**Kick-off: ultrasonic research quadcopter**

The robotics laboratory needs a small quadcopter that finds obstacles by ultrasound, so that it can fly indoors in fog, smoke and darkness, where cameras fail. We will build five a year.

**Sensing**
- Detect obstacles up to 2 m ahead with the rotors running, over at least 120° across and 50° up and down, and tell left from right.
- Measure the distance to the floor over a 40° cone.
- The laboratory's echo software is written for a 50 kHz chip that sends and listens through one small port.
- Hold position over a lit floor.

**Flight**
- Flying mass at most 550 g; total thrust at least twice the weight.
- 14.8 V supply from four-cell lithium polymer packs, which our chargers take; 110 W for 5 minutes.
- A radio command must stop all rotors.
- The operator must see the robot from both sides and from behind in the dark.

**Size**
- At most 270 mm wide, 240 mm long and 130 mm high, propellers included, to fit the transport case.

**Must carry**
- The laboratory's computer: 64 x 48 mm, four M2.5 holes at 58 x 42 mm, 5 V at 2 A, 40-pin header on one long edge and USB on the other.

**Loads**
- 6 N upward at each rotor mount.
- A 30 N rearward knock on a forward sensor or on a front corner.
- 40 N push or pull on the battery connector, which is worked with one hand after every flight.

**Service**
- Students change a damaged nose with hand tools, without opening the flight electronics.

Processes, materials and suppliers are open.

The designer's answer:

**What the brief asks of the rotors**

My tally of parts comes to about 490 g, against the 460 g I set as the design mass, so I size for the higher figure. Each rotor then carries 0.49 x 9.81 / 4 = 1.2 N in hover.

The 270 mm width limits the propellers. With 76.2 mm propellers on a 160 mm diagonal, the rotor axes stand 113.1 mm apart and the discs leave 37 mm between them. Four-inch propellers with the same gaps would make the robot about 290 mm wide.

**Propellers below the arms**

Motors above the arms are the usual layout. Here the blades would then turn at the height of the electronics tray, whose rear corners lie about 30 mm from the rotor axes, inside the 38.1 mm blade radius. So the motors hang under the frame. The top is left free for the boards and for the structure that carries the sensors. Thrust also pushes each bell onto its bearing, and the shaft clip only keeps the rotor from dropping.

**Hearing an echo beside four propellers**

Distance alone cannot quieten the rotors. They span 189 mm, so a 240 mm length leaves at most about 50 mm for a sensor boom, still in plain sight of the blades. A closed hood would choke the airflow.

I choose a three-sided screen, open above, below and behind. Its wings end 8.5 mm behind the front discs. It is 0.5 mm PET, laser cut and folded twice, and weighs 430 x 90.8 x 0.5 mm³ x 1.38 g/cm³ = 27 g. A fourth side would add 15 g where no sensor listens. Printed PETG rims, 3.5 x 4 mm, stiffen both long edges.

**Horns that set the field of view**

At 50 kHz the wavelength is 343 / 50 = 6.9 mm. For a round mouth of width D, the half-power angle to each side follows sin a = 0.514 x 6.9 / D. I use the same rule along each axis of an oval.
- Forward mouth, 3.75 mm across and 7.4 mm high: about 140° by 57°.
- Down mouth, 9.2 mm round: about 45°.

One forward sensor gives range but no side. Two, 100 mm apart, give bearing from the difference in arrival time. The horns are printed in resin, which forms the 1.2 mm throat and the flare in one piece.

**Frame and drive**

The X frame is routed from 4 mm 7075-T6 plate with 10 mm arms. At 6 N on a 56 mm lever, the root sees 6 x 56 / 26.7 = 13 MPa, and the tip moves about 0.1 mm. An arm of that section in printed nylon would bend some forty times as far. Carbon laminate would be lighter, but the mass limit holds without it.

Four turned standoffs hold a 2 mm belly plate 23 mm below. The flight boards hang in that gap on 25 mm screws, whose tips end 2 mm above the plate's level.

Each rotor is driven directly by a 3,800 rpm/V motor, which gives 2.5 mN m per ampere:
- Hover needs about 0.01 N m, against 0.025 N m rated.
- Full throttle needs an estimated 0.033 N m at 13 A. That is above the continuous rating, so it is for short bursts.
- Speeding up may take the 0.055 N m peak, at 22 A.

Each speed controller channel is good for 40 A.

**Carrying the nose**

A truss sintered in nylon powder joins the horns to the front motor pads and to the belly plate's nose. Powder printing needs no supports among its crossing bars. Its front bars pass 9 mm ahead of the blades.

A 30 N knock on a horn loads one 4.5 x 3.5 mm stay. Compression is 30 / 15.75 = 1.9 MPa. The 1.75 mm offset from the horn's axis adds 30 x 1.75 / 9.2 = 5.7 MPa, and the stay's 6.6 mm slant to the side at most 30 x 6.6 / 11.8 = 17 MPa. Nylon takes more than 40 MPa.

The wings are held by 4 mm rods of 7075-T6. If one rod takes a whole corner knock, it bends at 30 x 74.5 / 6.28 = 356 MPa, against a yield of about 500 MPa. A 3 mm rod would see over 800 MPa. Each rod sits 12 mm deep in a socket on a wide root under the tray.

**Battery and balance**

110 W for 5 minutes is 9.2 Wh. An 850 mAh pack holds 12.6 Wh. Its 120C rating gives 102 A, above the 89 A drawn while all four rotors speed up.

The screen makes the robot nose-heavy, so the pack's middle sits 32 mm behind the rotor centre. A rubber pad and a strap hold it, and the belly bracket stops its front. The same nylon bracket carries the floor sensor, the optical flow module and the battery connector.

**Electronics and cables**

The computer stands on 12 mm spacers above a carrier board, which is to make 5 V at 3 A for the computer (2 A) and the light strip (0.7 A). A microcontroller under a step on the cover runs the sonars. The tray is sintered nylon. The cover and its cap are printed PETG, and the cover snaps onto the computer's edges.

The forward flat cables run outside the screen, round the wings' rear edges and along the rods. The sheet therefore needs no cable slot that would let sound through. The battery leads are hooked to the bracket and tied to a standoff, away from the blades.

**Bought parts and processes**

Motors, propellers, battery, controllers, flow module, receiver, computer, microcontroller, light strip, cables, tapes, connectors and fasteners are bought. At five a year our own pieces are routed, turned, sawn, laser cut, printed or etched, with no moulds.

**Assembly and service**

1. The bracket with its floor sensor goes on the belly plate.
2. The frame, with motors and flight boards wired, goes on the standoffs, and the tray on top.
3. The finished nose drops over the front motors' screw heads. Five screws hold it, and hot glue joins the wings to the rod feet.
4. Carrier, computer and cover follow, then propellers and battery.

To change the nose, students lift the tape over the carrier's front tongue, cut the tapes that hold the flat cables to the rods, unplug these cables at the carrier, take out the five screws and peel the glue. The motors stay fixed by their other screws.

**Check against the brief**

- **Size:** met. About 240 mm wide with the cable loops, 212 mm long and 113 mm high, within 270 x 240 x 130 mm.
- **Mass:** met at about 490 g by the tally, against the 550 g limit; to be weighed.
- **Thrust:** about 4 N a rotor is estimated, or 3.3 times the weight; to be tested.
- **Supply and endurance:** met on energy, 9.2 of 12.6 Wh, with a four-cell 14.8 V pack. Hover is estimated at 8 A, or 118 W, which uses 9.9 Wh in 5 minutes; to be flown.
- **Fields of view:** 140° x 57° and 45° by calculation. The forward flare opens flush in the horn's face. Even a shallow recess round it, 4.2 x 11 mm, could act as the mouth, and the same rule would then give only about 114° x 37°, short of the 120° x 50° asked. The beam is to be tested.
- **50 kHz chip:** each sonar board has a 0.7 mm port for it, but the chip isn't in the model yet and must be drawn in.
- **2 m range with rotors running, and bearing:** to be tested.
- **Fog and smoke:** not shown. The flight boards hang open to damp, so a protective coating must be specified.
- **Position hold:** flow module fitted; to be tested.
- **Radio stop:** provided through the receiver; to be tested before propellers are fitted.
- **Visibility:** met, with four lamps on each side and four behind.
- **Computer:** mounting met, on its own four holes; the carrier's 5 V converter isn't in the model yet, and is to be added and tested.
- **Rotor mount, 6 N:** met at 13 MPa, against a yield of about 500 MPa.
- **Horn knock, 30 N:** at most about 25 MPa in the stay; the screwed joints are to be tested.
- **Corner knock, 30 N:** the rod holds; its socket in the tray, the thin wing and the glue are to be tested.
- **Connector, 40 N:** about 28 MPa in the bracket's arm by estimate; to be tested, also under repeated pulls. The plug is fixed, so one hand can work the connector while the other holds the robot.
- **Nose exchange:** met with hex keys, a knife and a glue gun; the cover stays on.
- **Five a year:** met, without tooling.

Some weak spots stay open. The nose has no crush stroke, so a strike at flying speed breaks the truss; the laboratory must say whether it wants a soft bumper added. The centre of mass is estimated 4 mm forward, which puts (56.6 + 4) / 113.1 = 54% of the weight on the front rotors. With the pack out, the robot tips at about 10°, so the bracket needs a foot further forward. The pack has no protection board, so the flight controller must limit current and land in time; I have to ask the laboratory whether that is enough without a main fuse.

design.py (build123d, millimetres) builds the pieces and their assembly, and ends with product, the parts list, where each made piece names the folder of its shop programs. Its other words: bodies: what moves as one, the first standing still; joins: how the copies of a body hold; joints: a tree, each at 0 in the pose drawn; cables: drawn only; order: each copy with the way it comes from, and how far; show: about six seconds of the product at work; in_place: wound, tied or threaded where it sits; yearly: how many are made in a year; spec: the ratings, loads, sizes and flows of such a product; drives: what moves each axis; balances: it walks, flies, swims or balances. Part 1 of 3:

FILE: design.py
"""Ultrasonic research quadcopter. The nose points to -Y, the robot's left to +X; the origin lies under the middle of the rotors."""
import math
from bisect import bisect
from itertools import accumulate

from build123d import *


# ---------------------------------------------------------------- sizes
# Rotors
DIAGONAL = 160
MOTOR_XY = DIAGONAL / 2 * math.cos(math.radians(45))
ROTORS = {  # side in x, side in y, hand (1: anticlockwise from above), angle of the first blade
    "front right": (-1, -1, 1, 50), "front left": (1, -1, -1, 5), "rear left": (1, 1, 1, 30), "rear right": (-1, 1, -1, 10)}
PROP_D, PROP_PITCH, BLADES, HUB_D, HUB_H, ROOT_ANGLE = 76.2, 101.6, 3, 11, 6, 40
BLADE_ROWS = [(4.5, 6, 1.6, 0), (9, 8.5, 1.3, 0), (15, 13, 1.1, 0.5), (21, 15, 1, 0.8), (28, 13.5, 0.9, 0.5),
              (34, 9.5, 0.7, -0.3), (37, 5.5, 0.5, -0.8), (PROP_D / 2, 2, 0.3, -1)]  # radius, chord, thickness, sweep

# 1507 outrunner, from its mounting face along the shaft
MOTOR_PCD, MOTOR_FOOT_T, MOTOR_TUBE_D, MOTOR_SHAFT_D = 12, 2.4, 6.6, 2  # standard foot: four M2 on a 12 mm circle
STATOR_D, STATOR_H, STATOR_Z, STATOR_TEETH, TOOTH_W, COIL_T = 15, 7, 4.2, 9, 1.3, 0.85
BEARING_D, BEARING_W, BEARING_Z = 5, 2.5, (1, 9.5)
AIR_GAP, MAGNET_T, MAGNETS = 0.2, 1.1, 12
BELL_D, RING_Z, CAP_Z, MOTOR_H, STUB_D, STUB_L = 19, 4, 12.8, 15.5, 5, 13.5  # standard propeller seat: M5 stub
RING_BORE = STATOR_D + 2 * (AIR_GAP + MAGNET_T)

# Frame
FRAME_Z, FRAME_T, FRAME_W, FRAME_L, ARM_W, MOTOR_PAD_D, CLIP_HOLE = 58, 4, 34, 70, 10, 21, 5
FRAME_TOP = FRAME_Z + FRAME_T
M2_CLEAR, M25_CLEAR, M3_CLEAR, TAPPING_CLEAR, TAPPING_PILOT = 2.2, 2.7, 3.2, 2.4, 1.85
LEAD_IN, PRINT_PLAY, WASHER_T = 0.3, 0.3, 0.5  # chamfer at the mouth of a seat; room on each side of what lies in a print
PUSH_FIT = 0.04  # a plug is drawn this much larger than its socket for the grip of its contacts
STACK_PITCH = 20  # standard 20 x 20 flight stack
STANDOFF_X, STANDOFF_Y, STANDOFF_D, STANDOFF_L, STANDOFF_THREAD, STANDOFF_CORE, STANDOFF_MOUTH, STANDOFF_CHAMFER = 12, 29, 6, 23, 8, 2.5, 3.4, 0.3
WINDOW, WINDOW_Y = (15, 12), 21  # cooling and cable ways through frame and tray
BELLY_T, BELLY_W, BELLY_FRONT, BELLY_REAR, NOSE_W = 2, 36, -52, 40, 28
BELLY_TOP = FRAME_Z - STANDOFF_L
BELLY_Z = BELLY_TOP - BELLY_T
BRACKET_SCREWS, TRUSS_FOOT = [(-8, -37), (8, -37)], (0, -47)  # the driver reaches the truss's screw ahead of the carrier's tongue

# Battery
BATTERY_W, BATTERY_L, BATTERY_H, BATTERY_R = 32, 60, 29, 2.5
BATTERY_Y = 32  # set back against the shield's weight
PACKER_T, PAD_T, PAD_W, PAD_L, PAD_Y, FLAP_W, FLAP_Y = 2, 1, 30, 48, 16, 7, 25
BATTERY_Z = BELLY_Z - PACKER_T - PAD_T - BATTERY_H
BATTERY_FRONT = BATTERY_Y - BATTERY_L / 2
STRAP_W, STRAP_T, STRAP_Y = 15, 1, 16
XT60_T, XT60_W, XT60_PITCH, XT60_Y, XT60_Z, XT60_PLUG_L, XT60_SOCKET_L = 8, 15.6, 7.2, 3, 9.5, 17, 12  # standard XT60 pair
XT60_X, XT60_REAR, BALANCE_PLUG_AT = 24, XT60_Y + XT60_PLUG_L, (-BATTERY_W / 2, 33, 18)
BALANCE_WAYS, BALANCE_PITCH, BALANCE_D = 5, 2.5, 1.2  # standard JST-XH
MAIN_LEAD_D, PHASE_LEAD_D, SIGNAL_LEAD_D = 3.2, 1.2, 0.8  # 14, 22 and 28 AWG
TIE_W, TIE_T, TIE_HEAD = 2.5, 0.8, (3.5, 4.5)  # standard 2.5 mm cable tie
LEAD_TIE_Z, TIED_LEADS = 38, [(16.5, 26.5), (17, 30)]  # where the minus and the plus lead lie on the rear left standoff
FEED_TIE_XY = 41  # on the rear left arm

# Shield
SHIELD_W, SHIELD_H, WING_L, SHEET_T, FOLD_R, SHIELD_Y, SHIELD_Z = 234, 94, 98, 0.5, 1, -108, 5
RIM_W, RIM_H, RIM_SLOT, RIM_FLOOR = 3.5, 4, 0.8, 1.6
SHEET_H = SHIELD_H - 2 * RIM_FLOOR
WING_END = SHIELD_Y + WING_L
ROD_D, ROD_L, ROD_Y, ROD_Z, ROD_PLAY, ROD_FOOT_T = 4, 85, -15, 58, 0.4, 1.5
ROD_GRIP, ROD_SOCKET_D, ROD_SOCKET_FLOOR = 3 * ROD_D, 7.5, 2  # the tray's sockets take a knock on the shield's corner
ROD_X = SHIELD_W / 2 - SHEET_T - ROD_FOOT_T - ROD_L
WRAP_X, WRAP_W, WRAP_T = 80, 8, 0.15  # tape round rod and flat cable

# Sonars
HORN_SPACING, HORN_Z, HORN_D, HORN_L, HORN_THROAT = 100, 62, 22, 9.5, 1.2
FORWARD_MOUTH, DOWN_MOUTH = (3.75, 7.4), 9.2  # beams of 140 x 57 and 45 degrees at 50 kHz
HORN_POCKET, HORN_SCREW_R, SPIGOT_D, SPIGOT_L, SPIGOT_HOLE, SPIGOT_ROOM = 3.2, 8.5, 4.4, 1.7, 4.9, 2
SONAR_D, SONAR_W, SONAR_T, SONAR_PORT, SONAR_MOUTH = 19.2, 12.2, 0.8, 0.7, 7.7
DOWN_SONAR = (-30, 6, 12.5)
FLEX_W, FLEX_T, FLEX_RISE, FLEX_FALL, FLEX_STEP = 6.5, 0.3, 1, 0.04, 3  # standard 12-way flat cable, 0.5 mm pitch

# Truss
BAR, DECK_T, STAY_W, CROSS_W, CROSS_Y, APEX_Z, POST_GAP, HORN_PAD_T, TRUSS_FOOT_H = 3.5, 3.5, 4.5, 6, -54, 33, 1.5, 3, 10
TRUSS_Y, TRUSS_TOP = SHIELD_Y + SHEET_T, FRAME_TOP + DECK_T
MOTOR_SCREW_SINK, M2_HEAD_HOLE, STAY_ROOT = 1.7, 4.4, 6.5

# Belly bracket and flow module
FLOW_W, FLOW_PITCH, FLOW_Y, FORK_Z, FORK_H, FORK_GAP = 30, 24, -42, 12, 7, 17
BRACKET_Y, BRACKET_WALL, FLANGE_T, DOWN_PAD_T, OUTRIGGER_H = -22, 2.5, 6, 3.5, 9
PLUG_ARM_W, PLUG_ARM_TOP, CRADLE_L, CRADLE_WALL, GLUE_GAP, LEAD_HOOK = 7, 31, 10, 1.5, 0.2, (4.2, 24.5, 35)  # the hook: depth, front and rear of its gap
PLUG_ARM_ROOT, PLUG_ARM_BLEND = -33, -42  # the arm runs this far forward beside the flange, which narrows again from there

# Tray, boards and cover
PCB_T, WALL = 1.6, 1.2
TRAY_W, TRAY_FRONT, TRAY_REAR, TRAY_T, TRAY_H, TRAY_R = 74, -30, 36, 2, 18, 4
SHELF_W, SHELF_L, RECEIVER_W, RECEIVER_L, RECEIVER_Y = 14, 24, 12, 16, 51
STRIP_W, STRIP_T, STRIP_Z, STRIP_FRONT, LED_PITCH, LEDS_A_SIDE, LED_Y, STRIP_PADS = 10, 0.4, 74, -28, 1000 / 60, 4, 3.5, 2.5
COMPUTER_W, COMPUTER_L, COMPUTER_Y, COMPUTER_PITCH = 64, 48, 7, (58, 42)  # Coral Dev Board Mini
CARRIER_Z, CARRIER_W, CARRIER_FRONT, CARRIER_REAR, SPACER_L = 75, 66, -30, 32, 12
TONGUE_X, TONGUE_FRONT, TONGUE_Y = (-26, 4), -43, -36
CARRIER_NOTCH, CARRIER_NOTCH_Y = (5, 12), DOWN_SONAR[1]
CARRIER_SOCKETS = {"lights": (28, -26), "autopilot": (20, 6), "battery": (14, 27), "computer": (18, -23), "controller": (0, -21)}
SOCKET_WAYS = {"lights": 3, "autopilot": 4, "battery": 5, "computer": 6, "controller": 15}  # no two alike, so no plug fits a wrong socket
DOWN_SOCKET_X = -26
CARRIER_TOP = CARRIER_Z + PCB_T
COMPUTER_Z = CARRIER_TOP + SPACER_L
COVER_W, COVER_L, COVER_H, COVER_Y, COVER_Z, BARB, BARB_SLOPE = 68, 60, 18, 4, 87, 0.7, 0.8
COVER_TOP, COVER_FRONT = COVER_Z + COVER_H, COVER_Y - COVER_L / 2
GUIDE_X, GUIDE_DROP, GUIDE_H, GUIDE_ANGLE = (10.5, 26.5), (6, 2.5), 1.8, 55  # the cover's front and rear guide ribs
STEP_W, STEP_H, STEP_EAVE, STEP_NOSE, STEP_VENT, STEP_VENT_Y = 28, 8, 4, 3, (8, 2), 28
STEP_TAPE, STEP_TAPE_Y = (30, 27.5), (-3, 25)
STEP_SCREWS = [(x, y) for x in (-11.6, 11.6) for y in (-5, 19)]
TEENSY_W, TEENSY_L, TEENSY_Y, FOAM_T = 17.8, 61, 6.5, 1  # Teensy 4.1
TAPE_T, PIN_PITCH, PIN_W = 0.3, 2.54, 0.64
TEENSY_ROW, TEENSY_PINS = 3 * PIN_PITCH, 24
TEENSY_FIRST = TEENSY_Y - (TEENSY_PINS - 1) / 2 * PIN_PITCH
# For each way of the carrier's 15-way socket, the microcontroller's row and its pin counted from the front; its supply comes by USB, and its 3.3 V pin switches the carrier's regulators on
HARNESS_PINS = range(9, 16)
HARNESS = [*[(-1, pin) for pin in HARNESS_PINS[::-1]], *[(1, pin) for pin in HARNESS_PINS], None]
LOOP_Y, LOOP_Z = 25, (94.5, 100.5)  # the harness's service loop between computer and roof
HEADER_PLUG, HEADER_WAYS, RIBBON_H = (19.8, 6, 10.4), 12, 8  # standard 12-way IDC socket without strain relief, 2.54 mm pitch
KEY_PINS, CUT_PINS = (7, 12), (13, 14)  # cut off the computer's header: those whose ways are plugged as keys, and those under the socket's end
HEADER_LEADS = (10, 9, 8, 6, 4, 2)  # header pin for each way of the carrier's 6-way socket: receive, ground, transmit, ground, 5 V, 5 V

# Flight stack
GROMMET_D, GROMMET_NECK, GROMMET_FLANGE = 5.6, 4, 3.2
GROMMET_H = 2 * GROMMET_FLANGE + PCB_T
ESC_W, ESC_L, ESC_Z = 32, 40, FRAME_Z - GROMMET_FLANGE - PCB_T
FC_W, FC_L, FC_Z = 28, 36, ESC_Z - GROMMET_H
PHASE_PADS, SUPPLY_PADS = [(14.8, y) for y in (11, 14, 17)], (5, 17.5)
PAD_RISE = 0.3  # solder on the pads
FUSE_D, FUSE_L, FUSE_LEG, FUSE_AT = 3.4, 9, 1.5, (4, 18.5, ESC_Z + PCB_T + PAD_RISE)
CAPACITOR_D, CAPACITOR_L, CAPACITOR_BED = 10, 16, 0.3  # it is bedded this deep in its foam tape
CAPACITOR_AT = (0, 25, FRAME_Z - FOAM_T + CAPACITOR_BED - CAPACITOR_D / 2)
SOCKET_L, SOCKET_H, PLUG_DEPTH, PLUG_GRIP = 4.2, 2.9, 3.4, 1.6  # standard JST-SH, 1 mm pitch
FLEX_SOCKET, FLEX_INSERT = (4.4, 11.4, 2), 3  # standard 12-way flat cable socket
USB_C, USB_MICRO = (8.3, 2.5), (6.9, 1.8)  # standard plug shells

UP = (Align.CENTER, Align.CENTER, Align.MIN)
DOWN = (Align.CENTER, Align.CENTER, Align.MAX)
SIDES = (-1, 1)
MOTOR_PLACES = [(sx * MOTOR_XY, sy * MOTOR_XY) for sx, sy, _, _ in ROTORS.values()]
MOTOR_HOLES = [(MOTOR_PCD / 2, 0), (0, MOTOR_PCD / 2), (-MOTOR_PCD / 2, 0), (0, -MOTOR_PCD / 2)]
CLAMP_HOLES, TRUSS_HOLES = MOTOR_HOLES[::2], MOTOR_HOLES[1::2]  # of a front motor: screws that bear on the frame, and those that hold the truss
STANDOFF_PLACES = [(sx * STANDOFF_X, sy * STANDOFF_Y) for sy in SIDES for sx in SIDES]
STACK_PLACES = [(sx * STACK_PITCH / 2, sy * STACK_PITCH / 2) for sy in SIDES for sx in SIDES]
BOARD_PLACES = [(sx * COMPUTER_PITCH[0] / 2, COMPUTER_Y + sy * COMPUTER_PITCH[1] / 2) for sy in SIDES for sx in SIDES]
FLOW_PLACES = [(sx * FLOW_PITCH / 2, FLOW_Y + sy * FLOW_PITCH / 2) for sy in SIDES for sx in SIDES]
HORN_SCREWS = [(0, s * HORN_SCREW_R) for s in SIDES]
FLIP = Rot(180, 0, 0)

# Where the plugs sit on the bought boards: the mouth of each socket faces its own +X
ESC_SOCKET = Pos(0, -ESC_L / 2, 0) * Rot(0, 0, -90) * FLIP
FC_SOCKET = Pos(0, -FC_L / 2, 0) * Rot(0, 0, -90) * FLIP
FC_PORTS = [Pos(FC_W / 2, -3.6, PCB_T), Pos(-FC_W / 2, 3.6, PCB_T) * Rot(0, 0, 180), Pos(-FC_W / 2, 0, 0) * Rot(0, 0, 180) * FLIP]  # serial, radio, CAN
FLOW_SOCKET = Pos(0, -FLOW_W / 2 + 2, PCB_T) * Rot(0, 0, -90)
RECEIVER_SOCKET = Pos(0, -RECEIVER_L / 2, 1) * Rot(0, 0, -90)
HEADER_Y, HEADER_PLUG_X = -COMPUTER_PITCH[1] / 2, (10 - HEADER_WAYS / 4) * PIN_PITCH
HEADER_PINS = {pin: ((9.5 - (pin - 1) // 2) * PIN_PITCH, (pin % 2 - 0.5) * PIN_PITCH) for pin in range(1, 41)}
COMPUTER_USB, TEENSY_USB = (6, COMPUTER_L / 2, PCB_T + 1.6), (0, TEENSY_L / 2, PCB_T + 1.25)


# ---------------------------------------------------------------- frame
def frame_outline():
    """The X frame without its drilled holes."""
    with BuildSketch() as outline:
        RectangleRounded(FRAME_W, FRAME_L, 4)
        for angle in (45, -45):
            Rectangle(DIAGONAL, ARM_W, rotation=angle)
        with Locations(*MOTOR_PLACES):
            Circle(MOTOR_PAD_D / 2)
        fillet([v for v in outline.vertices() if abs(v.X) > FRAME_W and abs(abs(abs(v.X) - abs(v.Y)) - ARM_W / math.sqrt(2)) < 0.01], 10)
        fillet([v for v in outline.vertices() if abs(abs(v.X) - FRAME_W / 2) < 0.01 and abs(v.Y) < FRAME_W / 2], 8)
        fillet([v for v in outline.vertices() if abs(abs(v.X) - FRAME_W / 2) < 0.01 and FRAME_W / 2 < abs(v.Y) < STANDOFF_Y], 2)
        RectangleRounded(12, 12, 3, mode=Mode.SUBTRACT)  # cooling windows
        with Locations(*[(0, s * WINDOW_Y) for s in SIDES]):
            RectangleRounded(*WINDOW, 3, mode=Mode.SUBTRACT)
    return outline.sketch


def make_frame():
    outline = frame_outline()
    with BuildPart() as frame:
        extrude(outline, FRAME_T)
        with Locations(*MOTOR_PLACES):
            Hole(CLIP_HOLE / 2)
            with Locations(*MOTOR_HOLES):
                Hole(M2_CLEAR / 2)
        with Locations(*STACK_PLACES):
            Hole(M2_CLEAR / 2)
        with Locations(*STANDOFF_PLACES):
            Hole(M3_CLEAR / 2)
    return frame.part


def belly_outline():
    """The plate that the battery hangs from, without its drilled holes."""
    with BuildSketch() as outline:
        strap_front = STRAP_Y - STRAP_W / 2 - 2.5  # from here on it is as wide as the battery, for the strap and the leads
        side = [(NOSE_W / 2, BELLY_FRONT), (BELLY_W / 2, -STANDOFF_Y), (BELLY_W / 2, strap_front - 6), (BATTERY_W / 2, strap_front), (BATTERY_W / 2, BELLY_REAR)]
        Polygon(*side, *[(-x, y) for x, y in reversed(side)], align=None)
        fillet(outline.vertices(), 6)
        with Locations((0, -13), (0, 13)):
            RectangleRounded(20, 20, 3, mode=Mode.SUBTRACT)
    return outline.sketch


def make_belly_plate():
    outline = belly_outline()
    with BuildPart() as plate:
        extrude(outline, BELLY_T)
        with Locations(*STANDOFF_PLACES, *BRACKET_SCREWS, TRUSS_FOOT):
            Hole(M3_CLEAR / 2)
    return plate.part


def make_standoff():
    with BuildPart() as standoff:
        Cylinder(STANDOFF_D / 2, STANDOFF_L, align=UP)
        chamfer(standoff.edges().filter_by(GeomType.CIRCLE), STANDOFF_CHAMFER)
        Hole(STANDOFF_CORE / 2)
        with Locations(Pos(0, 0, STANDOFF_L), FLIP):
            CounterSinkHole(3 / 2, STANDOFF_MOUTH / 2, STANDOFF_THREAD, 90)
    return standoff.part


def pad_outline():
    """Two slits free the rear corners as flaps, which fold back for the key."""
    with BuildSketch() as outline:
        with Locations((0, PAD_Y)):
            RectangleRounded(PAD_W, PAD_L, 3)
        with Locations(*[(s * PAD_W / 2, FLAP_Y) for s in SIDES]):
            SlotOverall(2 * FLAP_W, 1, mode=Mode.SUBTRACT)
    return outline.sketch


def make_battery_pad():
    """Grips the battery and keeps the screw heads off its pouch."""
    outline = pad_outline()
    with BuildPart() as pad:
        extrude(outline, PAD_T)
    return pad.part


def packer_outline():
    with BuildSketch() as outline:
        with Locations((0, PAD_Y)):
            RectangleRounded(PAD_W, PAD_L, 3)
        with Locations(*[(s * PAD_W / 2, FLAP_Y) for s in SIDES]):
            RectangleRounded(2 * FLAP_W, PAD_L, 1, align=(Align.CENTER, Align.MIN), mode=Mode.SUBTRACT)
    return outline.sketch


def make_pad_packer():
    """Fills the height of the screw heads under the belly plate."""
    outline = packer_outline()
    with BuildPart() as packer:
        extrude(outline, PACKER_T)
    return packer.part


# ---------------------------------------------------------------- shield
def folded_band(width):
    """A band of that width along the middle of the shield's sheet; the front panel's outer face lies on y = 0."""
    grow = (width - SHEET_T) / 2
    with BuildSketch() as band:
        for out, mode in ((grow, Mode.ADD), (-SHEET_T - grow, Mode.SUBTRACT)):
            with BuildSketch(mode=mode) as edge:
                with Locations((0, -out)):
                    Rectangle(SHIELD_W + 2 * out, WING_L + out, align=(Align.CENTER, Align.MIN))
                if FOLD_R + SHEET_T + out > 0:
                    fillet(edge.vertices().group_by(Axis.Y)[0], FOLD_R + SHEET_T + out)
    return band.sketch


def make_shield():
    band = folded_band(SHEET_T)
    with BuildPart() as shield:
        extrude(band, SHEET_H)
        with BuildSketch(Plane.XZ):
            with Locations(*[(s * HORN_SPACING / 2, HORN_Z - SHIELD_Z - RIM_FLOOR) for s in SIDES]):
                with Locations(*HORN_SCREWS):
                    Circle(SPIGOT_HOLE / 2)
        extrude(amount=-SHEET_T, mode=Mode.SUBTRACT)
    return shield.part


def make_rim():
    band, slot, mouth = folded_band(RIM_W), folded_band(RIM_SLOT), folded_band(RIM_SLOT + 2 * LEAD_IN)
    with BuildPart() as rim:
        extrude(band, RIM_H)
        extrude(Pos(0, 0, RIM_FLOOR) * slot, RIM_H, mode=Mode.SUBTRACT)
        extrude(Pos(0, 0, RIM_H - 0.4) * mouth, RIM_H, mode=Mode.SUBTRACT)  # lead-in for the sheet
    return rim.part


def make_wing_rod():
    with BuildPart() as rod:
        Cylinder(ROD_D / 2, ROD_L, align=UP)
    return rod.part


def make_rod_foot():
    """Glued inside the wing's rear edge; takes the end of the rod."""
    with BuildPart() as foot:
        with BuildSketch(Plane.XZ):
            bore, top = (ROD_D + ROD_PLAY) / 2, ROD_FOOT_T + 4
            Polygon((0, 0), (5, 0), (5, 1), (3.6, 3), (3.6, top), (bore + LEAD_IN, top), (bore, top - LEAD_IN), (bore, ROD_FOOT_T), (0, ROD_FOOT_T), align=None)
        revolve(axis=Axis.Z)
    return foot.part


def make_truss():
    """Carries shield and horns on the two front motor pads and the nose of the belly plate. Built in the robot's frame."""
    horn_x, bar_z, mid_y = HORN_SPACING / 2, TRUSS_TOP - BAR / 2, TRUSS_Y + BAR / 2
    front = Plane.XZ.offset(-TRUSS_Y)
    horns = [(s * horn_x, HORN_Z) for s in SIDES]
    foot_top = BELLY_TOP + TRUSS_FOOT_H
    with BuildPart() as truss:
        with BuildSketch(front):  # cross bar, V brace and double post
            with Locations((0, bar_z)):
                Rectangle(HORN_SPACING, BAR)
            for s in SIDES:
                SlotArc(Edge.make_line((0, APEX_Z), (s * horn_x, HORN_Z)), BAR)
                with Locations((s * (POST_GAP + BAR) / 2, APEX_Z + 1)):
                    Rectangle(BAR, bar_z - APEX_Z - 1, align=(Align.CENTER, Align.MIN))
        extrude(amount=-BAR)
        with BuildSketch(front):  # horn pads with their screw lugs
            with Locations(*horns):
                Circle(HORN_D / 2 - 1)
                SlotCenterToCenter(2 * HORN_SCREW_R, SPIGOT_HOLE + 3, rotation=90)
        extrude(amount=-HORN_PAD_T)
        with BuildSketch(Plane.XY.offset(FRAME_TOP)):  # stays, cross member and motor pads
            with Locations((0, CROSS_Y)):
                Rectangle(2 * MOTOR_XY, CROSS_W)
            with Locations((0, mid_y)):
                Rectangle(BAR, CROSS_Y - mid_y, align=(Align.CENTER, Align.MIN))
            for s in SIDES:
                SlotArc(Edge.make_line((s * horn_x, TRUSS_Y + HORN_PAD_T), (s * MOTOR_XY, -MOTOR_XY)), STAY_W)
            with Locations(*MOTOR_PLACES[:2]):
                Circle(MOTOR_PAD_D / 2)
        extrude(amount=DECK_T)
        for y, z, side in ((mid_y, APEX_Z + 0.5, BAR), (TRUSS_FOOT[1], foot_top - STAY_ROOT / 2 - 0.5, STAY_ROOT)):  # lower stay, thicker at its root
            with BuildSketch(Plane.XZ.offset(-y)):
                with Locations((0, z)):
                    Rectangle(side, side)
        loft()
        with Locations((*TRUSS_FOOT, BELLY_TOP)):
            Cylinder(4.5, TRUSS_FOOT_H, align=UP)
        with Locations((*TRUSS_FOOT, foot_top)):
            Hole(3.4 / 2, TRUSS_FOOT_H)
        with Locations(*[(x, y, TRUSS_TOP) for x, y in MOTOR_PLACES[:2]]):
            Hole(CLIP_HOLE / 2, DECK_T)
            with Locations(*CLAMP_HOLES):
                Hole(M2_HEAD_HOLE / 2, DECK_T)
            with Locations(*TRUSS_HOLES):
                CounterBoreHole(2.4 / 2, M2_HEAD_HOLE / 2, MOTOR_SCREW_SINK, DECK_T)
        with Locations(front):
            with Locations(*horns):
                with Locations(*HORN_SCREWS):
                    CounterBoreHole(TAPPING_CLEAR / 2, SPIGOT_HOLE / 2, SPIGOT_ROOM - SHEET_T, HORN_PAD_T)
    return truss.part


# ---------------------------------------------------------------- sonars
def sonar_outline(play=0):
    with BuildSketch() as outline:
        Circle(SONAR_D / 2 + play)
        Rectangle(2 * (SONAR_MOUTH + 0.5 + play), SONAR_W + 2 * play, mode=Mode.INTERSECT)
    return outline.sketch


def make_sonar_board():
    outline = sonar_outline()
    with BuildPart() as board:
        extrude(outline, SONAR_T)
        Hole(SONAR_PORT / 2)
    return board.part


def horn(mouth_x, mouth_y):
    """Back face on z = 0, mouth toward +Z; the board lies in the pocket and its flat cable leaves toward +X."""
    pocket, r = sonar_outline(0.25), HORN_D / 2
    with BuildPart() as body:
        with BuildSketch(Plane.XZ):  # barrel, waist, front ring and face
            Polygon((0, 0), (r, 0), (r, 5), (r - 0.6, 5.6), (r - 0.6, 6.4), (r, 7), (r, HORN_L - 0.5), (r - 0.5, HORN_L), (r - 1.8, HORN_L),
                    (r - 1.8, HORN_L - 0.8), (r - 2.8, HORN_L - 0.8), (r - 3.3, HORN_L), (0, HORN_L), align=None)
        revolve(axis=Axis.Z)
        with Locations((0, 0, HORN_L)):
            with PolarLocations(r - 0.8, 4):
                Box(3, 3, 0.8, align=DOWN, mode=Mode.SUBTRACT)  # notches in the front ring
        with Locations(*HORN_SCREWS):
            Cone(SPIGOT_D / 2 - 0.2, SPIGOT_D / 2, SPIGOT_L, align=DOWN)
        with Locations(*[Pos(x, y, -SPIGOT_L) * FLIP for x, y in HORN_SCREWS]):
            CounterSinkHole(TAPPING_PILOT / 2, TAPPING_PILOT / 2 + LEAD_IN, 6, 90)
        extrude(pocket, HORN_POCKET, mode=Mode.SUBTRACT)
        with Locations((r - 2, 0, 0)):
            Box(5, FLEX_SOCKET[1] + 2 * PRINT_PLAY, HORN_POCKET - SONAR_T, align=UP, mode=Mode.SUBTRACT)  # way for the cable and its socket's slide lock
        for z, flare in ((HORN_POCKET, 0), ((HORN_POCKET + HORN_L) / 2, 0.3), (HORN_L, 1)):  # the mouth lies flush in the face
            with BuildSketch(Plane.XY.offset(z)):
                Ellipse(*[(HORN_THROAT + flare * (mouth - HORN_THROAT)) / 2 for mouth in (mouth_x, mouth_y)])
        loft(mode=Mode.SUBTRACT)
    return body.part


def make_forward_horn():
    return horn(*FORWARD_MOUTH)


def make_down_horn():
    return horn(DOWN_MOUTH, DOWN_MOUTH)


def flex_section(at, along, across):
    along, across = Vector(along).normalized(), Vector(across)
    return Face.make_rect(FLEX_W, FLEX_T, Plane(at, x_dir=across - along * across.dot(along), z_dir=along))


def flex_run(stations, first, last):
    """Evenly spaced sections of a flat cable along a smooth curve through stations (place, direction of its width)."""
    places, widths = [Vector(p) for p, _ in stations], [Vector(w).normalized() for _, w in stations]
    run = [0, *accumulate((b - a).length for a, b in zip(places, places[1:]))]
    path = Edge.make_spline(places, [Vector(first), Vector(last)], parameters=run, scale=False)
    marks = [0, *[path.param_at_point(p) for p in places[1:-1]], 1]
    count = max(round(path.length / FLEX_STEP), 4)

    def across(t):
        k = bisect(marks, t) - 1
        share = (t - marks[k]) / (marks[k + 1] - marks[k])
        return widths[k] * (1 - share) + widths[k + 1] * share
    inner = [flex_section(path @ t, path % t, across(t)) for t in (k / count for k in range(1, count))]
    return [flex_section(places[0], first, widths[0]), *inner, flex_section(places[-1], last, widths[-1])]


def flex_ends(first, last):
    """The two straight ends that are pushed into the sockets."""
    ends = []
    for section, neighbour in (first, last):
        out = section.normal_at()
        ends.append([section, Pos(out * math.copysign(FLEX_INSERT, out.dot(section.center() - neighbour.center()))) * section])
    return ends


def forward_flex(s, inboard):
    """From the horn along the outside of the shield, round the wing's rear edge and along the rod; inboard: the stations from there to the carrier."""
    X, Y, Z = Vector(s, 0, 0), Vector(0, 1, 0), Vector(0, 0, 1)
    start, lie = HORN_SPACING / 2 + SONAR_MOUTH, SHIELD_Y - FLEX_T / 2
    proud, r = SHIELD_Y - (HORN_POCKET - SONAR_T - FLEX_RISE), FOLD_R + SHEET_T + FLEX_T / 2
    corner_x, corner_y = SHIELD_W / 2 + FLEX_T / 2 - r, lie + r
    corner_z = HORN_Z - FLEX_FALL * (corner_x - start)
    end_z, on_rod = corner_z - FLEX_FALL * WING_L, ROD_Z + (ROD_D + FLEX_T) / 2
    at = lambda x, y, z: (s * x, y, z)
    ramp = flex_run([(at(start, proud, HORN_Z), Z), (at(start + 14, lie, HORN_Z), Z)], X, X)
    fold = [flex_section(at(corner_x + r * math.sin(a), corner_y - r * math.cos(a), corner_z), X * math.cos(a) + Y * math.sin(a), Z)
            for a in (math.radians(15 * k) for k in range(7))]
    loose = flex_run([(at(corner_x + r, WING_END, end_z), Z), (at(118, -3, 57), at(-0.1, -0.1, 1)), (at(114, 1, 62), at(0, -0.7, 0.8)),
                      (at(109, -3.5, 68), at(0.2, -1, 0)), (at(102, -10.5, 68), at(0.1, -1, -0.35)), (at(93, -14.5, 62.5), at(0, -1, -0.2)),
                      (at(WRAP_X + WRAP_W / 2, ROD_Y, on_rod), -Y)], Y, -X)
    rise = flex_run([(at(WRAP_X - WRAP_W / 2, ROD_Y, on_rod), -Y), *inboard], -X, -X)
    ends = flex_ends(ramp[:2], rise[:-3:-1])
    with BuildPart() as cable:
        for sections in (ramp, [ramp[-1], fold[0]], fold, [fold[-1], loose[0]], loose, [loose[-1], rise[0]], rise, *ends):
            loft(sections)
    return cable.part


def make_left_flat_cable():
    back = (0, -1, 0)
    return forward_flex(1, [((66, ROD_Y, 61.2), back), ((59, -16, 64.5), back), ((53, -19, 73), (-0.2, -1, 0)), ((46, -25, 85), (-0.2, -1, 0)),
                            ((37, -32, 91.5), (0, -1, -0.2)), ((26, -35.5, 91), (0, -1, -0.2)), ((15, TONGUE_Y, 82), back),
                            ((TONGUE_X[1], TONGUE_Y, CARRIER_TOP + FLEX_RISE), back)])


def make_right_flat_cable():
    back = (0, -1, 0)
    return forward_flex(-1, [((-68, -16.5, 63.5), (-0.3, -1, 0)), ((-61, -21, 72), (-0.5, -1, 0)), ((-51, -27, 78), (-0.5, -1, 0)),
                             ((-38, -34.5, 78.5), (-0.3, -1, 0)), ((TONGUE_X[0], TONGUE_Y, CARRIER_TOP + FLEX_RISE), back)])


def make_rod_tape():
    """Wound round the rod and the flat cable that lies on it; the rod's axis is X."""
    r, half = ROD_D / 2, FLEX_W / 2
    leave = 2 * math.atan2(r, half) - math.pi / 2
    with BuildSketch(Plane.YZ) as inner:
        Circle(r)
        side = [(r * math.cos(leave), r * math.sin(leave)), (half, r), (half, r + FLEX_T)]
        Polygon(*side, *[(-y, z) for y, z in reversed(side)], align=None)
    with BuildPart() as tape:
        extrude(offset(inner.sketch, WRAP_T, mode=Mode.PRIVATE), WRAP_W / 2, both=True)
        extrude(inner.sketch, WRAP_W / 2, both=True, mode=Mode.SUBTRACT)
    return tape.part


def make_down_flat_cable():
    """From the down sonar up the right side, through the tray's floor and the carrier's notch."""
    x, y, z = DOWN_SONAR
    leave = z - (HORN_POCKET - SONAR_T - FLEX_RISE)
    way = [(x - SONAR_MOUTH, leave), (-42, leave + 0.3), (-45.5, 16), (-42.5, 26), (-34, 42), (-31, 56), (-31, 66), (-31, 73), (-29.8, 76.6), (DOWN_SOCKET_X, CARRIER_TOP + FLEX_RISE)]
    sections = flex_run([((u, y, v), (0, 1, 0)) for u, v in way], (-1, 0, 0), (1, 0, 0))
    ends = flex_ends(sections[:2], sections[:-3:-1])
    with BuildPart() as cable:
        for run in (sections, *ends):
            loft(run)
    return cable.part


# ---------------------------------------------------------------- belly bracket
def make_belly_bracket():
    """Battery stop and front skid, with a fork for the flow module, an outrigger for the down sonar and an arm that holds the XT60 plug and its leads. Built in the robot's frame."""
    wall_front, nose = BRACKET_Y - BRACKET_WALL, FLOW_Y - FLOW_W / 2
    sonar_x, sonar_y, sonar_z = DOWN_SONAR
    arm_w, web_x = (BATTERY_W - FORK_GAP) / 2, -BATTERY_W / 2 - 1.5 - BRACKET_WALL
    seat_x, seat_h = XT60_X - XT60_T / 2, XT60_W + 2 * GLUE_GAP
    arm_x, cradle_top, cradle_rear = seat_x - BRACKET_WALL, XT60_Z + seat_h / 2 + CRADLE_WALL, XT60_REAR + CRADLE_WALL
    hook_depth, hook_front, hook_rear = LEAD_HOOK
    with BuildPart() as bracket:
        with BuildSketch(Plane.XZ.offset(-BRACKET_Y)):  # wall
            Rectangle(BATTERY_W, BELLY_Z, align=(Align.CENTER, Align.MIN))
            with Locations((0, 16)):
                RectangleRounded(FORK_GAP - 3, 14, 3, mode=Mode.SUBTRACT)
        extrude(amount=BRACKET_WALL)
        with BuildSketch(Plane.XZ.offset(-BRACKET_Y)):  # skid, and the rib that stops the battery and leaves room for its leads
            Rectangle(BATTERY_W, BRACKET_WALL, align=(Align.CENTER, Align.MIN))
            with Locations((-BATTERY_W / 2 + 2 * BATTERY_R, 0)):
                Rectangle(BRACKET_WALL, sonar_z + OUTRIGGER_H, align=(Align.CENTER, Align.MIN))
        extrude(amount=BRACKET_Y - BATTERY_FRONT)
        with BuildSketch(Plane.XY.offset(BELLY_Z)) as flange:
            with Locations((0, wall_front)):
                Rectangle(NOSE_W - 2, wall_front - BELLY_FRONT, align=(Align.CENTER, Align.MAX))
            fillet(flange.vertices().group_by(Axis.Y)[0], 6)
            Polygon((0, PLUG_ARM_BLEND), (NOSE_W / 2 - 1, PLUG_ARM_BLEND), (seat_x, PLUG_ARM_ROOT), (seat_x, wall_front), (0, wall_front), align=None)  # root of the plug's arm
            with Locations(*STANDOFF_PLACES[:2]):
                Circle(3.5, mode=Mode.SUBTRACT)
        extrude(amount=-FLANGE_T)
        with BuildSketch(Plane.XY.offset(FORK_Z)) as fork:
            with Locations(*[(s * (FORK_GAP + arm_w) / 2, wall_front) for s in SIDES]):
                Rectangle(arm_w, wall_front - nose + 0.5, align=(Align.CENTER, Align.MAX))
            fillet(fork.vertices().group_by(Axis.Y)[0], 1.5)
        extrude(amount=FORK_H)
        with BuildSketch(Plane.XY.offset(sonar_z)):  # outrigger
            Polygon((-BATTERY_W / 2, wall_front), (-BATTERY_W / 2, BRACKET_Y), (web_x + BRACKET_WALL, BRACKET_Y), (web_x + BRACKET_WALL, sonar_y),
                    (web_x, sonar_y), (web_x, wall_front), align=None)
        extrude(amount=OUTRIGGER_H)
        with BuildSketch(Plane.XY.offset(sonar_z)):
            Polygon((web_x, wall_front), (web_x, sonar_y), (sonar_x - 8, sonar_y - 6), align=None)
            with Locations((sonar_x, sonar_y)):
                Circle(HORN_D / 2)
                SlotCenterToCenter(2 * HORN_SCREW_R, SPIGOT_HOLE + 3, rotation=90)
        extrude(amount=DOWN_PAD_T)
        with BuildSketch(Plane.XY.offset(cradle_top)):  # web of the plug's arm
            Polygon((BATTERY_W / 2, wall_front), (seat_x, wall_front), (seat_x, cradle_rear), (arm_x, cradle_rear), (arm_x, BRACKET_Y), (BATTERY_W / 2, BRACKET_Y), align=None)
        extrude(amount=PLUG_ARM_TOP - cradle_top)
        with BuildSketch(Plane.YZ.offset(arm_x)):  # its knees, to the flange and to the cradle
            flange_z, cradle_front = BELLY_Z - FLANGE_T, XT60_REAR - CRADLE_L
            Polygon((PLUG_ARM_ROOT, flange_z), (wall_front, cradle_top), (wall_front, flange_z), align=None)
            Polygon((XT60_Y, cradle_top), (cradle_front, cradle_top - cradle_front + XT60_Y), (cradle_front, cradle_top), align=None)
        extrude(amount=BRACKET_WALL)
        with BuildSketch(Plane.XY.offset(PLUG_ARM_TOP)) as rib:  # its rib ends in a hook, which keeps both leads against the battery's side
            with Locations((arm_x, wall_front)):
                Rectangle(PLUG_ARM_W, hook_rear + 2 - wall_front, align=(Align.MIN, Align.MIN))
            fillet(rib.vertices().group_by(Axis.X)[-1], 4)
            Polygon((arm_x - 10, BRACKET_Y), (arm_x, BRACKET_Y), (arm_x, BRACKET_Y + 10), align=None)
            with Locations((arm_x, (hook_front + hook_rear) / 2)):
                RectangleRounded(2 * hook_depth, hook_rear - hook_front, MAIN_LEAD_D / 2, mode=Mode.SUBTRACT)
        extrude(amount=-BRACKET_WALL)
        with Locations((arm_x, cradle_rear, 0)):  # cradle for the plug, open to the side; it stands on the floor when the battery is out
            Box(BRACKET_WALL + XT60_T, CRADLE_L + CRADLE_WALL, cradle_top, align=(Align.MIN, Align.MAX, Align.MIN))
        with BuildSketch(Plane.XZ.offset(-XT60_REAR)):
            with Locations((XT60_X, XT60_Z)):
                lower = [(-XT60_T / 2, -seat_h / 2), (XT60_T / 2 - LEAD_IN, -seat_h / 2), (XT60_T / 2, -seat_h / 2 - LEAD_IN)]
                Polygon(*lower, *[(x, -z) for x, z in reversed(lower)], align=None)
        extrude(amount=CRADLE_L, mode=Mode.SUBTRACT)
        with Locations((seat_x + CRADLE_WALL, XT60_REAR, XT60_Z)):  # way for the leads, inside the shoulder that takes the push
            Box(XT60_T, CRADLE_WALL, seat_h - 2 * CRADLE_WALL, align=(Align.MIN, Align.MIN, Align.CENTER), mode=Mode.SUBTRACT)
        with Locations(*[Pos(sonar_x + x, sonar_y + y, sonar_z) * FLIP for x, y in HORN_SCREWS]):
            CounterBoreHole(TAPPING_CLEAR / 2, SPIGOT_HOLE / 2, SPIGOT_ROOM, DOWN_PAD_T)
        with Locations(*[(x, y, BELLY_Z) for x, y in (*BRACKET_SCREWS, TRUSS_FOOT)]):
            CounterSinkHole(4 / 2, 4 / 2 + LEAD_IN, FLANGE_T, 90)  # M3 inserts
        with Locations(*[Pos(x, y, FORK_Z) * FLIP for x, y in FLOW_PLACES]):
            CounterSinkHole(3 / 2, 3 / 2 + LEAD_IN, 5.5, 90)  # M2 inserts
    return bracket.part


# ---------------------------------------------------------------- tray, carrier and cover
def tray_plan(grow=0, front=TRAY_FRONT):
    with BuildSketch() as plan:
        with Locations((0, front)):
            Rectangle(TRAY_W + 2 * grow, TRAY_REAR - front + grow, align=(Align.CENTER, Align.MIN))
        fillet(plan.vertices().group_by(Axis.Y)[-1], TRAY_R + grow)
    return plan.sketch


def make_tray():
    """Sits on the frame; carries the boards, the light strip and the two wing rods, and the receiver on a shelf behind, clear of all copper and of the frame."""
    outer, inner = tray_plan(), tray_plan(-WALL)
    boss_h, rod_z, socket_l = CARRIER_Z - FRAME_TOP, ROD_Z - FRAME_TOP, ROD_GRIP + ROD_SOCKET_FLOOR
    with BuildPart() as tray:
        extrude(outer, TRAY_H)
        extrude(Pos(0, 0, TRAY_T) * inner, TRAY_H, mode=Mode.SUBTRACT)
        with Locations(*[(0, y, TRAY_T) for y in (-14, 3, 20)]):  # windows under the light strip
            Box(TRAY_W, 13, 4.5, align=UP, mode=Mode.SUBTRACT)
        with Locations(*[(x, TRAY_REAR, TRAY_T) for x in (-20, 0, 20)]):
            Box(15, 2 * WALL, 4.5, align=UP, mode=Mode.SUBTRACT)
        with BuildSketch():  # cable ways and lightening
            with Locations(*[(s * 27, CARRIER_NOTCH_Y + 1) for s in SIDES]):
                RectangleRounded(13, 26, 3)
            with Locations(*[(0, s * WINDOW_Y) for s in SIDES]):
                RectangleRounded(*WINDOW, 3)
        extrude(amount=TRAY_T, mode=Mode.SUBTRACT)
        with BuildSketch() as shelf:
            with Locations((0, TRAY_REAR)):
                Rectangle(SHELF_W, SHELF_L, align=(Align.CENTER, Align.MIN))
            fillet(shelf.vertices().group_by(Axis.Y)[-1], 1.5)
        extrude(amount=TRAY_T)
        with Locations(*BOARD_PLACES):
            Cylinder(7.5 / 2, boss_h, align=UP)
        with Locations(*[(x, y, boss_h) for x, y in BOARD_PLACES]):
            CounterSinkHole(3.5 / 2, 3.5 / 2 + LEAD_IN, 6, 90)  # M2.5 inserts
        sockets = [(s * (ROD_X + ROD_GRIP - socket_l / 2), ROD_Y) for s in SIDES]
        with BuildSketch() as roots:  # rod sockets, on roots of twice their width
            with Locations(*sockets):
                Rectangle(socket_l, 2 * ROD_SOCKET_D)
            chamfer(roots.vertices(), ROD_SOCKET_D / 2)
        extrude(amount=rod_z)
        with Locations(*[(x, y, rod_z) for x, y in sockets]):
            Cylinder(ROD_SOCKET_D / 2, socket_l, rotation=(0, 90, 0))
        with Locations(*[Pos(s * (ROD_X + ROD_GRIP), ROD_Y, rod_z) * Rot(0, s * 90, 0) for s in SIDES]):
            CounterSinkHole((ROD_D + ROD_PLAY) / 2, (ROD_D + ROD_PLAY) / 2 + LEAD_IN, ROD_GRIP, 90)
        with Locations(*[(x, y, TRAY_T) for x, y in STANDOFF_PLACES]):
            Cylinder(4.5, TRAY_T, align=DOWN)
            Hole(3.4 / 2, TRAY_T)
        with Locations(*[(x, y, TRAY_T) for x, y in STACK_PLACES]):
            Hole(M2_HEAD_HOLE / 2, TRAY_T)  # located by the heads of the stack screws
    return tray.part


def carrier_outline():
    with BuildSketch() as outline:
        with Locations((0, CARRIER_FRONT)):
            Rectangle(CARRIER_W, CARRIER_REAR - CARRIER_FRONT, align=(Align.CENTER, Align.MIN))
        with Locations((TONGUE_X[0], TONGUE_FRONT)):
            Rectangle(TONGUE_X[1] - TONGUE_X[0], CARRIER_FRONT - TONGUE_FRONT, align=(Align.MIN, Align.MIN))
        with Locations(*[(s * CARRIER_W / 2, CARRIER_NOTCH_Y) for s in SIDES]):
            Rectangle(2 * CARRIER_NOTCH[0], CARRIER_NOTCH[1], mode=Mode.SUBTRACT)
        fillet(outline.vertices(), 1)
    return outline.sketch


def make_carrier_board():
    outline = carrier_outline()
    with BuildPart() as board:
        extrude(outline, PCB_T)
        with Locations(*BOARD_PLACES):
            Hole(M25_CLEAR / 2)
    return board.part


def make_cover():
    """Four tapered ribs lead it onto the computer's ends, and it rests on the corners, round the screw heads.
    Ramps snap under the board's side edges and let go to a fingertip under the rim. z = 0 is that rim."""
    board_top, inner_x = COMPUTER_Z + PCB_T - COVER_Z, COVER_W / 2 - WALL
    under = COMPUTER_Z - COVER_Z
    with BuildPart() as cover:
        with Locations((0, COVER_Y, 0)):
            Box(COVER_W, COVER_L, COVER_H, align=UP)
            fillet(cover.edges().filter_by(Axis.Z), 0.8)
            chamfer(cover.faces().sort_by(Axis.Z)[-1].edges(), 0.4)
            Box(COVER_W - 2 * WALL, COVER_L - 2 * WALL, COVER_H - WALL, align=UP, mode=Mode.SUBTRACT)
        with Locations(*[(x, y, board_top) for x, y in BOARD_PLACES]):  # posts
            Cylinder(3.6, COVER_H - WALL - board_top, align=UP)
        with Locations(*[(math.copysign(inner_x, x), y, board_top) for x, y in BOARD_PLACES]):
            Box(2, 5, COVER_H - WALL - board_top, align=UP)
        with Locations(*[Pos(x, y, board_top) * FLIP for x, y in BOARD_PLACES]):
            Hole(4.7 / 2 + PRINT_PLAY, COVER_H - WALL - board_top)
        with Locations((0, COMPUTER_Y, board_top)):  # the posts are open toward the header
            Box(2 * (HEADER_PLUG_X + PRINT_PLAY) + HEADER_PLUG[0], COMPUTER_L + 2, COVER_H - WALL - board_top, align=UP, mode=Mode.SUBTRACT)
        for s, x, drop in zip(SIDES, GUIDE_X, GUIDE_DROP):  # guide ribs, which centre it before the posts reach the screw heads
            seat, wall = COMPUTER_Y + s * (COMPUTER_L / 2 + PRINT_PLAY), COVER_Y + s * COVER_L / 2
            tip = seat + s * min((GUIDE_H + drop) / math.tan(math.radians(GUIDE_ANGLE)), abs(wall - seat) - 0.9)
            with BuildSketch(*[Plane.YZ.offset(side * x) for side in SIDES]):
                Polygon(*[(seat, COVER_H - WALL), (seat, GUIDE_H), (tip, -drop), (wall, -drop), (wall, COVER_H - WALL)][::s], align=None)
            extrude(amount=WALL / 2, both=True)
        with BuildSketch(Plane.XZ.offset(-COMPUTER_Y)):  # barbs
            for s in SIDES:
                edge = COMPUTER_W / 2
                corners = [(s * inner_x, 0), (s * inner_x, under + BARB_SLOPE * (inner_x - edge)), (s * (edge - BARB), under - BARB_SLOPE * BARB), (s * (edge + PRINT_PLAY), 0)]
                Polygon(*corners[::s], align=None)
        extrude(amount=6, both=True)
        with Locations((0, COVER_Y + COVER_L / 2, 0)):  # opening for the computer's ports
            Box(49, 2 * WALL, 10, align=UP, mode=Mode.SUBTRACT)
        with BuildSketch(Plane.XY.offset(COVER_H)):  # ways for the harness, under the microcontroller's pins
            with Locations(*[(s * TEENSY_ROW, TEENSY_FIRST + (HARNESS_PINS[0] + HARNESS_PINS[-1]) / 2 * PIN_PITCH) for s in SIDES]):
                SlotCenterToCenter((len(HARNESS_PINS) - 1) * PIN_PITCH, 2.6, rotation=90)
        extrude(amount=-WALL, mode=Mode.SUBTRACT)
        with Locations(*[(x, y, COVER_H) for x, y in STEP_SCREWS]):
            Hole(TAPPING_CLEAR / 2, WALL)
    return cover.part


def make_step_cap():
    """The raised step on the cover, over the microcontroller; its eave shelters the USB socket."""
    front, rear, room = TEENSY_Y - TEENSY_L / 2 - PRINT_PLAY, COVER_Y + COVER_L / 2, STEP_H - WALL
    with BuildPart() as cap:
        with BuildSketch(Plane.YZ):
            Polygon((front - WALL, 0), (rear, 0), (rear, room), (rear + STEP_EAVE, room), (rear + STEP_EAVE, STEP_H),
                    (front - WALL + STEP_NOSE, STEP_H), (front - WALL, STEP_H - STEP_NOSE), align=None)
        extrude(amount=STEP_W / 2, both=True)
        with BuildSketch(Plane.YZ):
            Polygon((front, 0), (rear, 0), (rear, room), (front + STEP_NOSE - 0.7, room), (front, room - STEP_NOSE + 0.7), align=None)
        extrude(amount=TEENSY_W / 2 + PRINT_PLAY, both=True, mode=Mode.SUBTRACT)
        with Locations((0, STEP_VENT_Y, 0)):  # a vent at the foot of each side
            Box(STEP_W, *STEP_VENT, align=UP, mode=Mode.SUBTRACT)
        with Locations(*[Pos(x, y, 0) * FLIP for x, y in STEP_SCREWS]):
            CounterSinkHole(TAPPING_PILOT / 2, TAPPING_PILOT / 2 + LEAD_IN, 6.2, 90)
    return cap.part


def make_step_tape():
    """Two strips cover the step's lid and meet in a seam."""
    with BuildPart() as tape:
        Box(*STEP_TAPE, TAPE_T, align=UP)
    return tape.part


def tape_section(x, stuck, fold, tail=()):
    """Across a strip of tape at x: a flat run that is stuck down, a free fold, and perhaps a second flat run; points are (y, z)."""
    def side(lift):
        place = lambda points: [Vector(x, y - lift, z + lift) for y, z in points]
        edges = [Edge.make_line(*place(stuck)), Edge.make_spline(place([stuck[-1], *fold, *tail[:1]]))]
        return edges + [Edge.make_line(*place(tail))] if tail else edges
    under, over = side(0), side(TAPE_T)
    return Face(Wire([*under, Edge.make_line(under[-1] @ 1, over[-1] @ 1), *over, Edge.make_line(under[0] @ 0, over[0] @ 0)]))

def make_nose_tape():
    """Cloth tape drawn over the step's nose and down the cover's front."""
    top, step, f = COVER_TOP, COVER_TOP + STEP_H, COVER_FRONT
    rows = [(-32, top, 0.6, 0.4, 0.9), (-23, top + 1.5, 1, 2.2, 0.6), (-STEP_W / 2, step, 2, 0.8, 1.6), (-4, step, 1.2, 2.8, 0.8), (5, step, 3, 1.2, 1.8),
            (STEP_W / 2, step, 1.4, 2.6, 0.8), (17, top + 2.5, 1.8, 0.8, 1.5), (22, top, 0.7, 1.6, 0.9), (28, top, 0.6, 0.4, 0.4)]  # x, height, three folds
    sections = [tape_section(x, [(f + 9, z), (f + 3.5, z)], [(f - 0.1, z - 2.2 if z == step else z + 0.1), (f - a, min(z - 5.5, top - 1) + (z < step) * 2.5), (f - b, top - 6.5), (f - c * 0.6, top - 9)],
                             [(f, top - 11), (f, top - 16.5)]) for x, z, a, b, c in rows]
    with BuildPart() as tape:
        loft(sections, ruled=True)
    return tape.part


def make_apron_tape():
    """A second strip, stuck on the first, that shields the carrier's tongue and its cable sockets."""
    f, z = COVER_FRONT - TAPE_T, COVER_TOP - 11.5
    rows = [(-30, z - 3, 84, 81.5, 80.5), (-22, z, 86, 82.5, 81), (-10, z, 87.5, 83, 81.5), (1, z, 86, 84, 81), (9, z - 1, 88, 85, 83)]  # x, upper edge, three heights
    sections = [tape_section(x, [(f, top), (f, z - 3.8)], [(f - 1.2, z - 5.5), (f - 5, a), (f - 11, b), (TONGUE_FRONT - 1.5, c)]) for x, top, a, b, c in rows]
    with BuildPart() as tape:
        loft(sections, ruled=True)
    return tape.part


def make_light_strip():
    outer, inner = tray_plan(STRIP_T, STRIP_FRONT), tray_plan(0, STRIP_FRONT)
    with BuildPart() as strip:
        extrude(outer, STRIP_W / 2, both=True)
        extrude(inner, STRIP_W / 2, both=True, mode=Mode.SUBTRACT)
    return strip.part


def make_strip_led():
    with BuildPart() as led:
        Box(5, 5, 1.3, align=UP)
        with Locations((0, 0, 1.3)):
            Cone(2.2, 1.6, 0.4, align=UP)
    return led.part


def make_status_led():
    with BuildPart() as led:
        Box(2, 1.6, 1, align=UP)
    return led.part


# ---------------------------------------------------------------- motor and propeller
def make_motor_base():
    with BuildPart() as base:
        with BuildSketch():
            Circle(BELL_D / 2 - 0.4)
            with PolarLocations(BELL_D / 2, 3, 90, 270):
                Circle(3.8, mode=Mode.SUBTRACT)  # cooling scallops
        extrude(amount=MOTOR_FOOT_T)
        Cylinder(MOTOR_TUBE_D / 2 + 0.4, STATOR_Z, align=UP)
        Cylinder(MOTOR_TUBE_D / 2, BEARING_Z[1] + BEARING_W, align=UP)
        Hole(4.2 / 2)
        Cylinder(BEARING_D / 2, BEARING_Z[0] + BEARING_W, align=UP, mode=Mode.SUBTRACT)
        with Locations((0, 0, BEARING_Z[1])):
            Cylinder(BEARING_D / 2, BEARING_W, align=UP, mode=Mode.SUBTRACT)
        with PolarLocations(MOTOR_PCD / 2, 4, 45):
            Hole(2 / 2)
    return base.part


def make_motor_stator():
    with BuildPart() as stator:
        with BuildSketch(Plane.XY.offset(STATOR_Z)):
            Circle(STATOR_D / 2)
            Circle(STATOR_D / 2 - 0.6, mode=Mode.SUBTRACT)
            with PolarLocations(STATOR_D / 2, STATOR_TEETH, 180 / STATOR_TEETH):
                Rectangle(2, 1, mode=Mode.SUBTRACT)  # slot mouths
            with PolarLocations(5.5, STATOR_TEETH):
                Rectangle(3.2, TOOTH_W)
            Circle(MOTOR_TUBE_D / 2 + 0.9)
            Circle(MOTOR_TUBE_D / 2, mode=Mode.SUBTRACT)
        extrude(amount=STATOR_H)
    return stator.part


def make_motor_winding():
    """Nine coils and the ring of wire that links them."""
    inner, outer = 4.4, 6.7
    with BuildPart() as coil:
        with BuildSketch(Plane.YZ.offset(inner)):
            with Locations((0, STATOR_Z + STATOR_H / 2)):
                RectangleRounded(TOOTH_W + 2 * COIL_T, STATOR_H + 2.4, 1.2)
                Rectangle(TOOTH_W, STATOR_H, mode=Mode.SUBTRACT)
        extrude(amount=outer - inner)
    with BuildPart() as winding:
        with PolarLocations(0, STATOR_TEETH):
            add(coil.part)
        with BuildSketch(Plane.XY.offset(STATOR_Z - 1.4)):
            Circle(outer - 0.3)
            Circle(inner + 0.6, mode=Mode.SUBTRACT)
        extrude(amount=0.8)
    return winding.part


def make_motor_bearing():
    with BuildPart() as bearing:
        Cylinder(BEARING_D / 2, BEARING_W, align=UP)
        Hole(MOTOR_SHAFT_D / 2)
        with BuildSketch(Plane.XY, Plane.XY.offset(BEARING_W)):  # shields
            Circle(2.1)
            Circle(1.5, mode=Mode.SUBTRACT)
        extrude(amount=0.15, both=True, mode=Mode.SUBTRACT)
    return bearing.part


def make_motor_shaft():
    with BuildPart() as shaft:
        with BuildSketch(Plane.XZ):
            r, groove = MOTOR_SHAFT_D / 2 - 0.015, 0.75
            Polygon((0, -0.2), (r, -0.2), (r, 0.3), (groove, 0.3), (groove, 0.7), (r, 0.7), (r, 12), (MOTOR_SHAFT_D / 2, 12), (MOTOR_SHAFT_D / 2, MOTOR_H + 3), (0, MOTOR_H + 3), align=None)
        revolve(axis=Axis.Z)
    return shaft.part


def make_motor_washer():
    with BuildPart() as washer:
        with Locations((0, 0, 0.7)):
            Cylinder(1.5, 0.25, align=UP)
            Hole(MOTOR_SHAFT_D / 2)
    return washer.part


def make_motor_clip():
    with BuildPart() as clip:
        with BuildSketch(Plane.XY.offset(0.3)):
            Circle(1.8)
            Circle(0.75, mode=Mode.SUBTRACT)
            Rectangle(2, 1.2, align=(Align.MIN, Align.CENTER), mode=Mode.SUBTRACT)
        extrude(amount=0.4)
    return clip.part


def make_motor_ring():
    with BuildPart() as ring:
        with Locations((0, 0, RING_Z)):
            Cylinder(BELL_D / 2, CAP_Z - RING_Z, align=UP)
            Hole(RING_BORE / 2)
    return ring.part


def make_motor_magnet():
    with BuildPart() as magnet:
        with BuildSketch(Plane.XZ):
            with Locations((STATOR_D / 2 + AIR_GAP, STATOR_Z)):
                Rectangle(MAGNET_T, STATOR_H, align=(Align.MIN, Align.MIN))
        revolve(axis=Axis.Z, revolution_arc=0.8 * 360 / MAGNETS)
    return magnet.part


def make_motor_bell():
    """Spoked cap with the propeller's seat and M5 stub."""
    r, end = BELL_D / 2, MOTOR_H + STUB_L
    with BuildPart() as bell:
        with BuildSketch(Plane.XZ):
            Polygon((MOTOR_SHAFT_D / 2, 12.05), (1.5, 12.05), (2.6, 13.4), (8, 13.2), (8, CAP_Z - 1), (RING_BORE / 2, CAP_Z - 1), (RING_BORE / 2, CAP_Z), (r, CAP_Z), (r, 13.8),
                    (r - 1, 14.6), (5, 15), (5, MOTOR_H), (STUB_D / 2, MOTOR_H), (STUB_D / 2, end - 0.5), (STUB_D / 2 - 0.5, end), (0, end), (0, MOTOR_H + 3),
                    (MOTOR_SHAFT_D / 2, MOTOR_H + 3), align=None)
        revolve(axis=Axis.Z)
        with BuildSketch(Plane.XY.offset(12.5)):
            with PolarLocations(6.4, 6):
                SlotOverall(4.6, 2.2, rotation=90)
        extrude(amount=3, mode=Mode.SUBTRACT)
    return bell.part


def blade_section(radius, chord, thick, sweep, hand):
    """A cambered aerofoil at that radius, set to the propeller's pitch."""
    angle = min(math.atan(PROP_PITCH / (2 * math.pi * radius)), math.radians(ROOT_ANGLE))
    def at(u, v):
        return Vector(radius, hand * (sweep + u * chord * math.cos(angle) - v * math.sin(angle)), HUB_H / 2 + u * chord * math.sin(angle) + v * math.cos(angle))
    camber = 0.04 * chord
    upper = Edge.make_spline([at(-0.5, 0), at(-0.15, 0.8 * camber + 0.42 * thick), at(0.25, 0.8 * camber + 0.5 * thick), at(0.5, 0)])
    lower = Edge.make_spline([at(0.5, 0), at(0.25, 0.8 * camber - 0.5 * thick), at(-0.15, 0.8 * camber - 0.42 * thick), at(-0.5, 0)])
    return Face(Wire([upper, lower]))


def propeller(hand):
    sections = [blade_section(*row, hand) for row in BLADE_ROWS]
    with BuildPart() as blade:
        loft(sections)
    with BuildPart() as prop:
        Cylinder(HUB_D / 2, HUB_H, align=UP)
        with PolarLocations(0, BLADES):
            add(blade.part)
        Hole(STUB_D / 2)
    return prop.part


def make_propeller_ccw():
    return propeller(1)


def make_propeller_cw():
    return propeller(-1)


# ---------------------------------------------------------------- bought boards and plugs
def plug_nose(ways, more=0):
    """The keyed end of a JST-SH plug, across its axis."""
    with BuildSketch(Plane.YZ) as nose:
        with Locations((0, 1.6)):
            Rectangle(ways + 1 + more, 1.6 + more)
        with Locations((0, 0.75)):
            Rectangle(ways + 1.4 + more, 0.5 + more)
    return nose.sketch


def make_socket(ways):
    nose = plug_nose(ways)
    with BuildPart() as socket:
        Box(SOCKET_L, ways + 2, SOCKET_H, align=(Align.MAX, Align.CENTER, Align.MIN))
        extrude(nose, PLUG_DEPTH, dir=(-1, 0, 0), mode=Mode.SUBTRACT)
    return socket.part


def make_plug(ways):
    nose = plug_nose(ways, PUSH_FIT)
    with BuildPart() as plug:
        extrude(nose, PLUG_DEPTH, dir=(-1, 0, 0))
        with Locations((0, 0, SOCKET_H / 2)):
            Box(PLUG_GRIP, ways + 2, SOCKET_H - 0.3, align=(Align.MIN, Align.CENTER, Align.CENTER))
    return plug.part


def make_flat_cable_socket():
    with BuildPart() as socket:
        Box(*FLEX_SOCKET, align=(Align.MAX, Align.CENTER, Align.MIN))
        with Locations((0, 0, FLEX_RISE)):
            Box(FLEX_INSERT, FLEX_W, FLEX_T - PUSH_FIT, align=(Align.MAX, Align.CENTER, Align.CENTER), mode=Mode.SUBTRACT)
    return socket.part
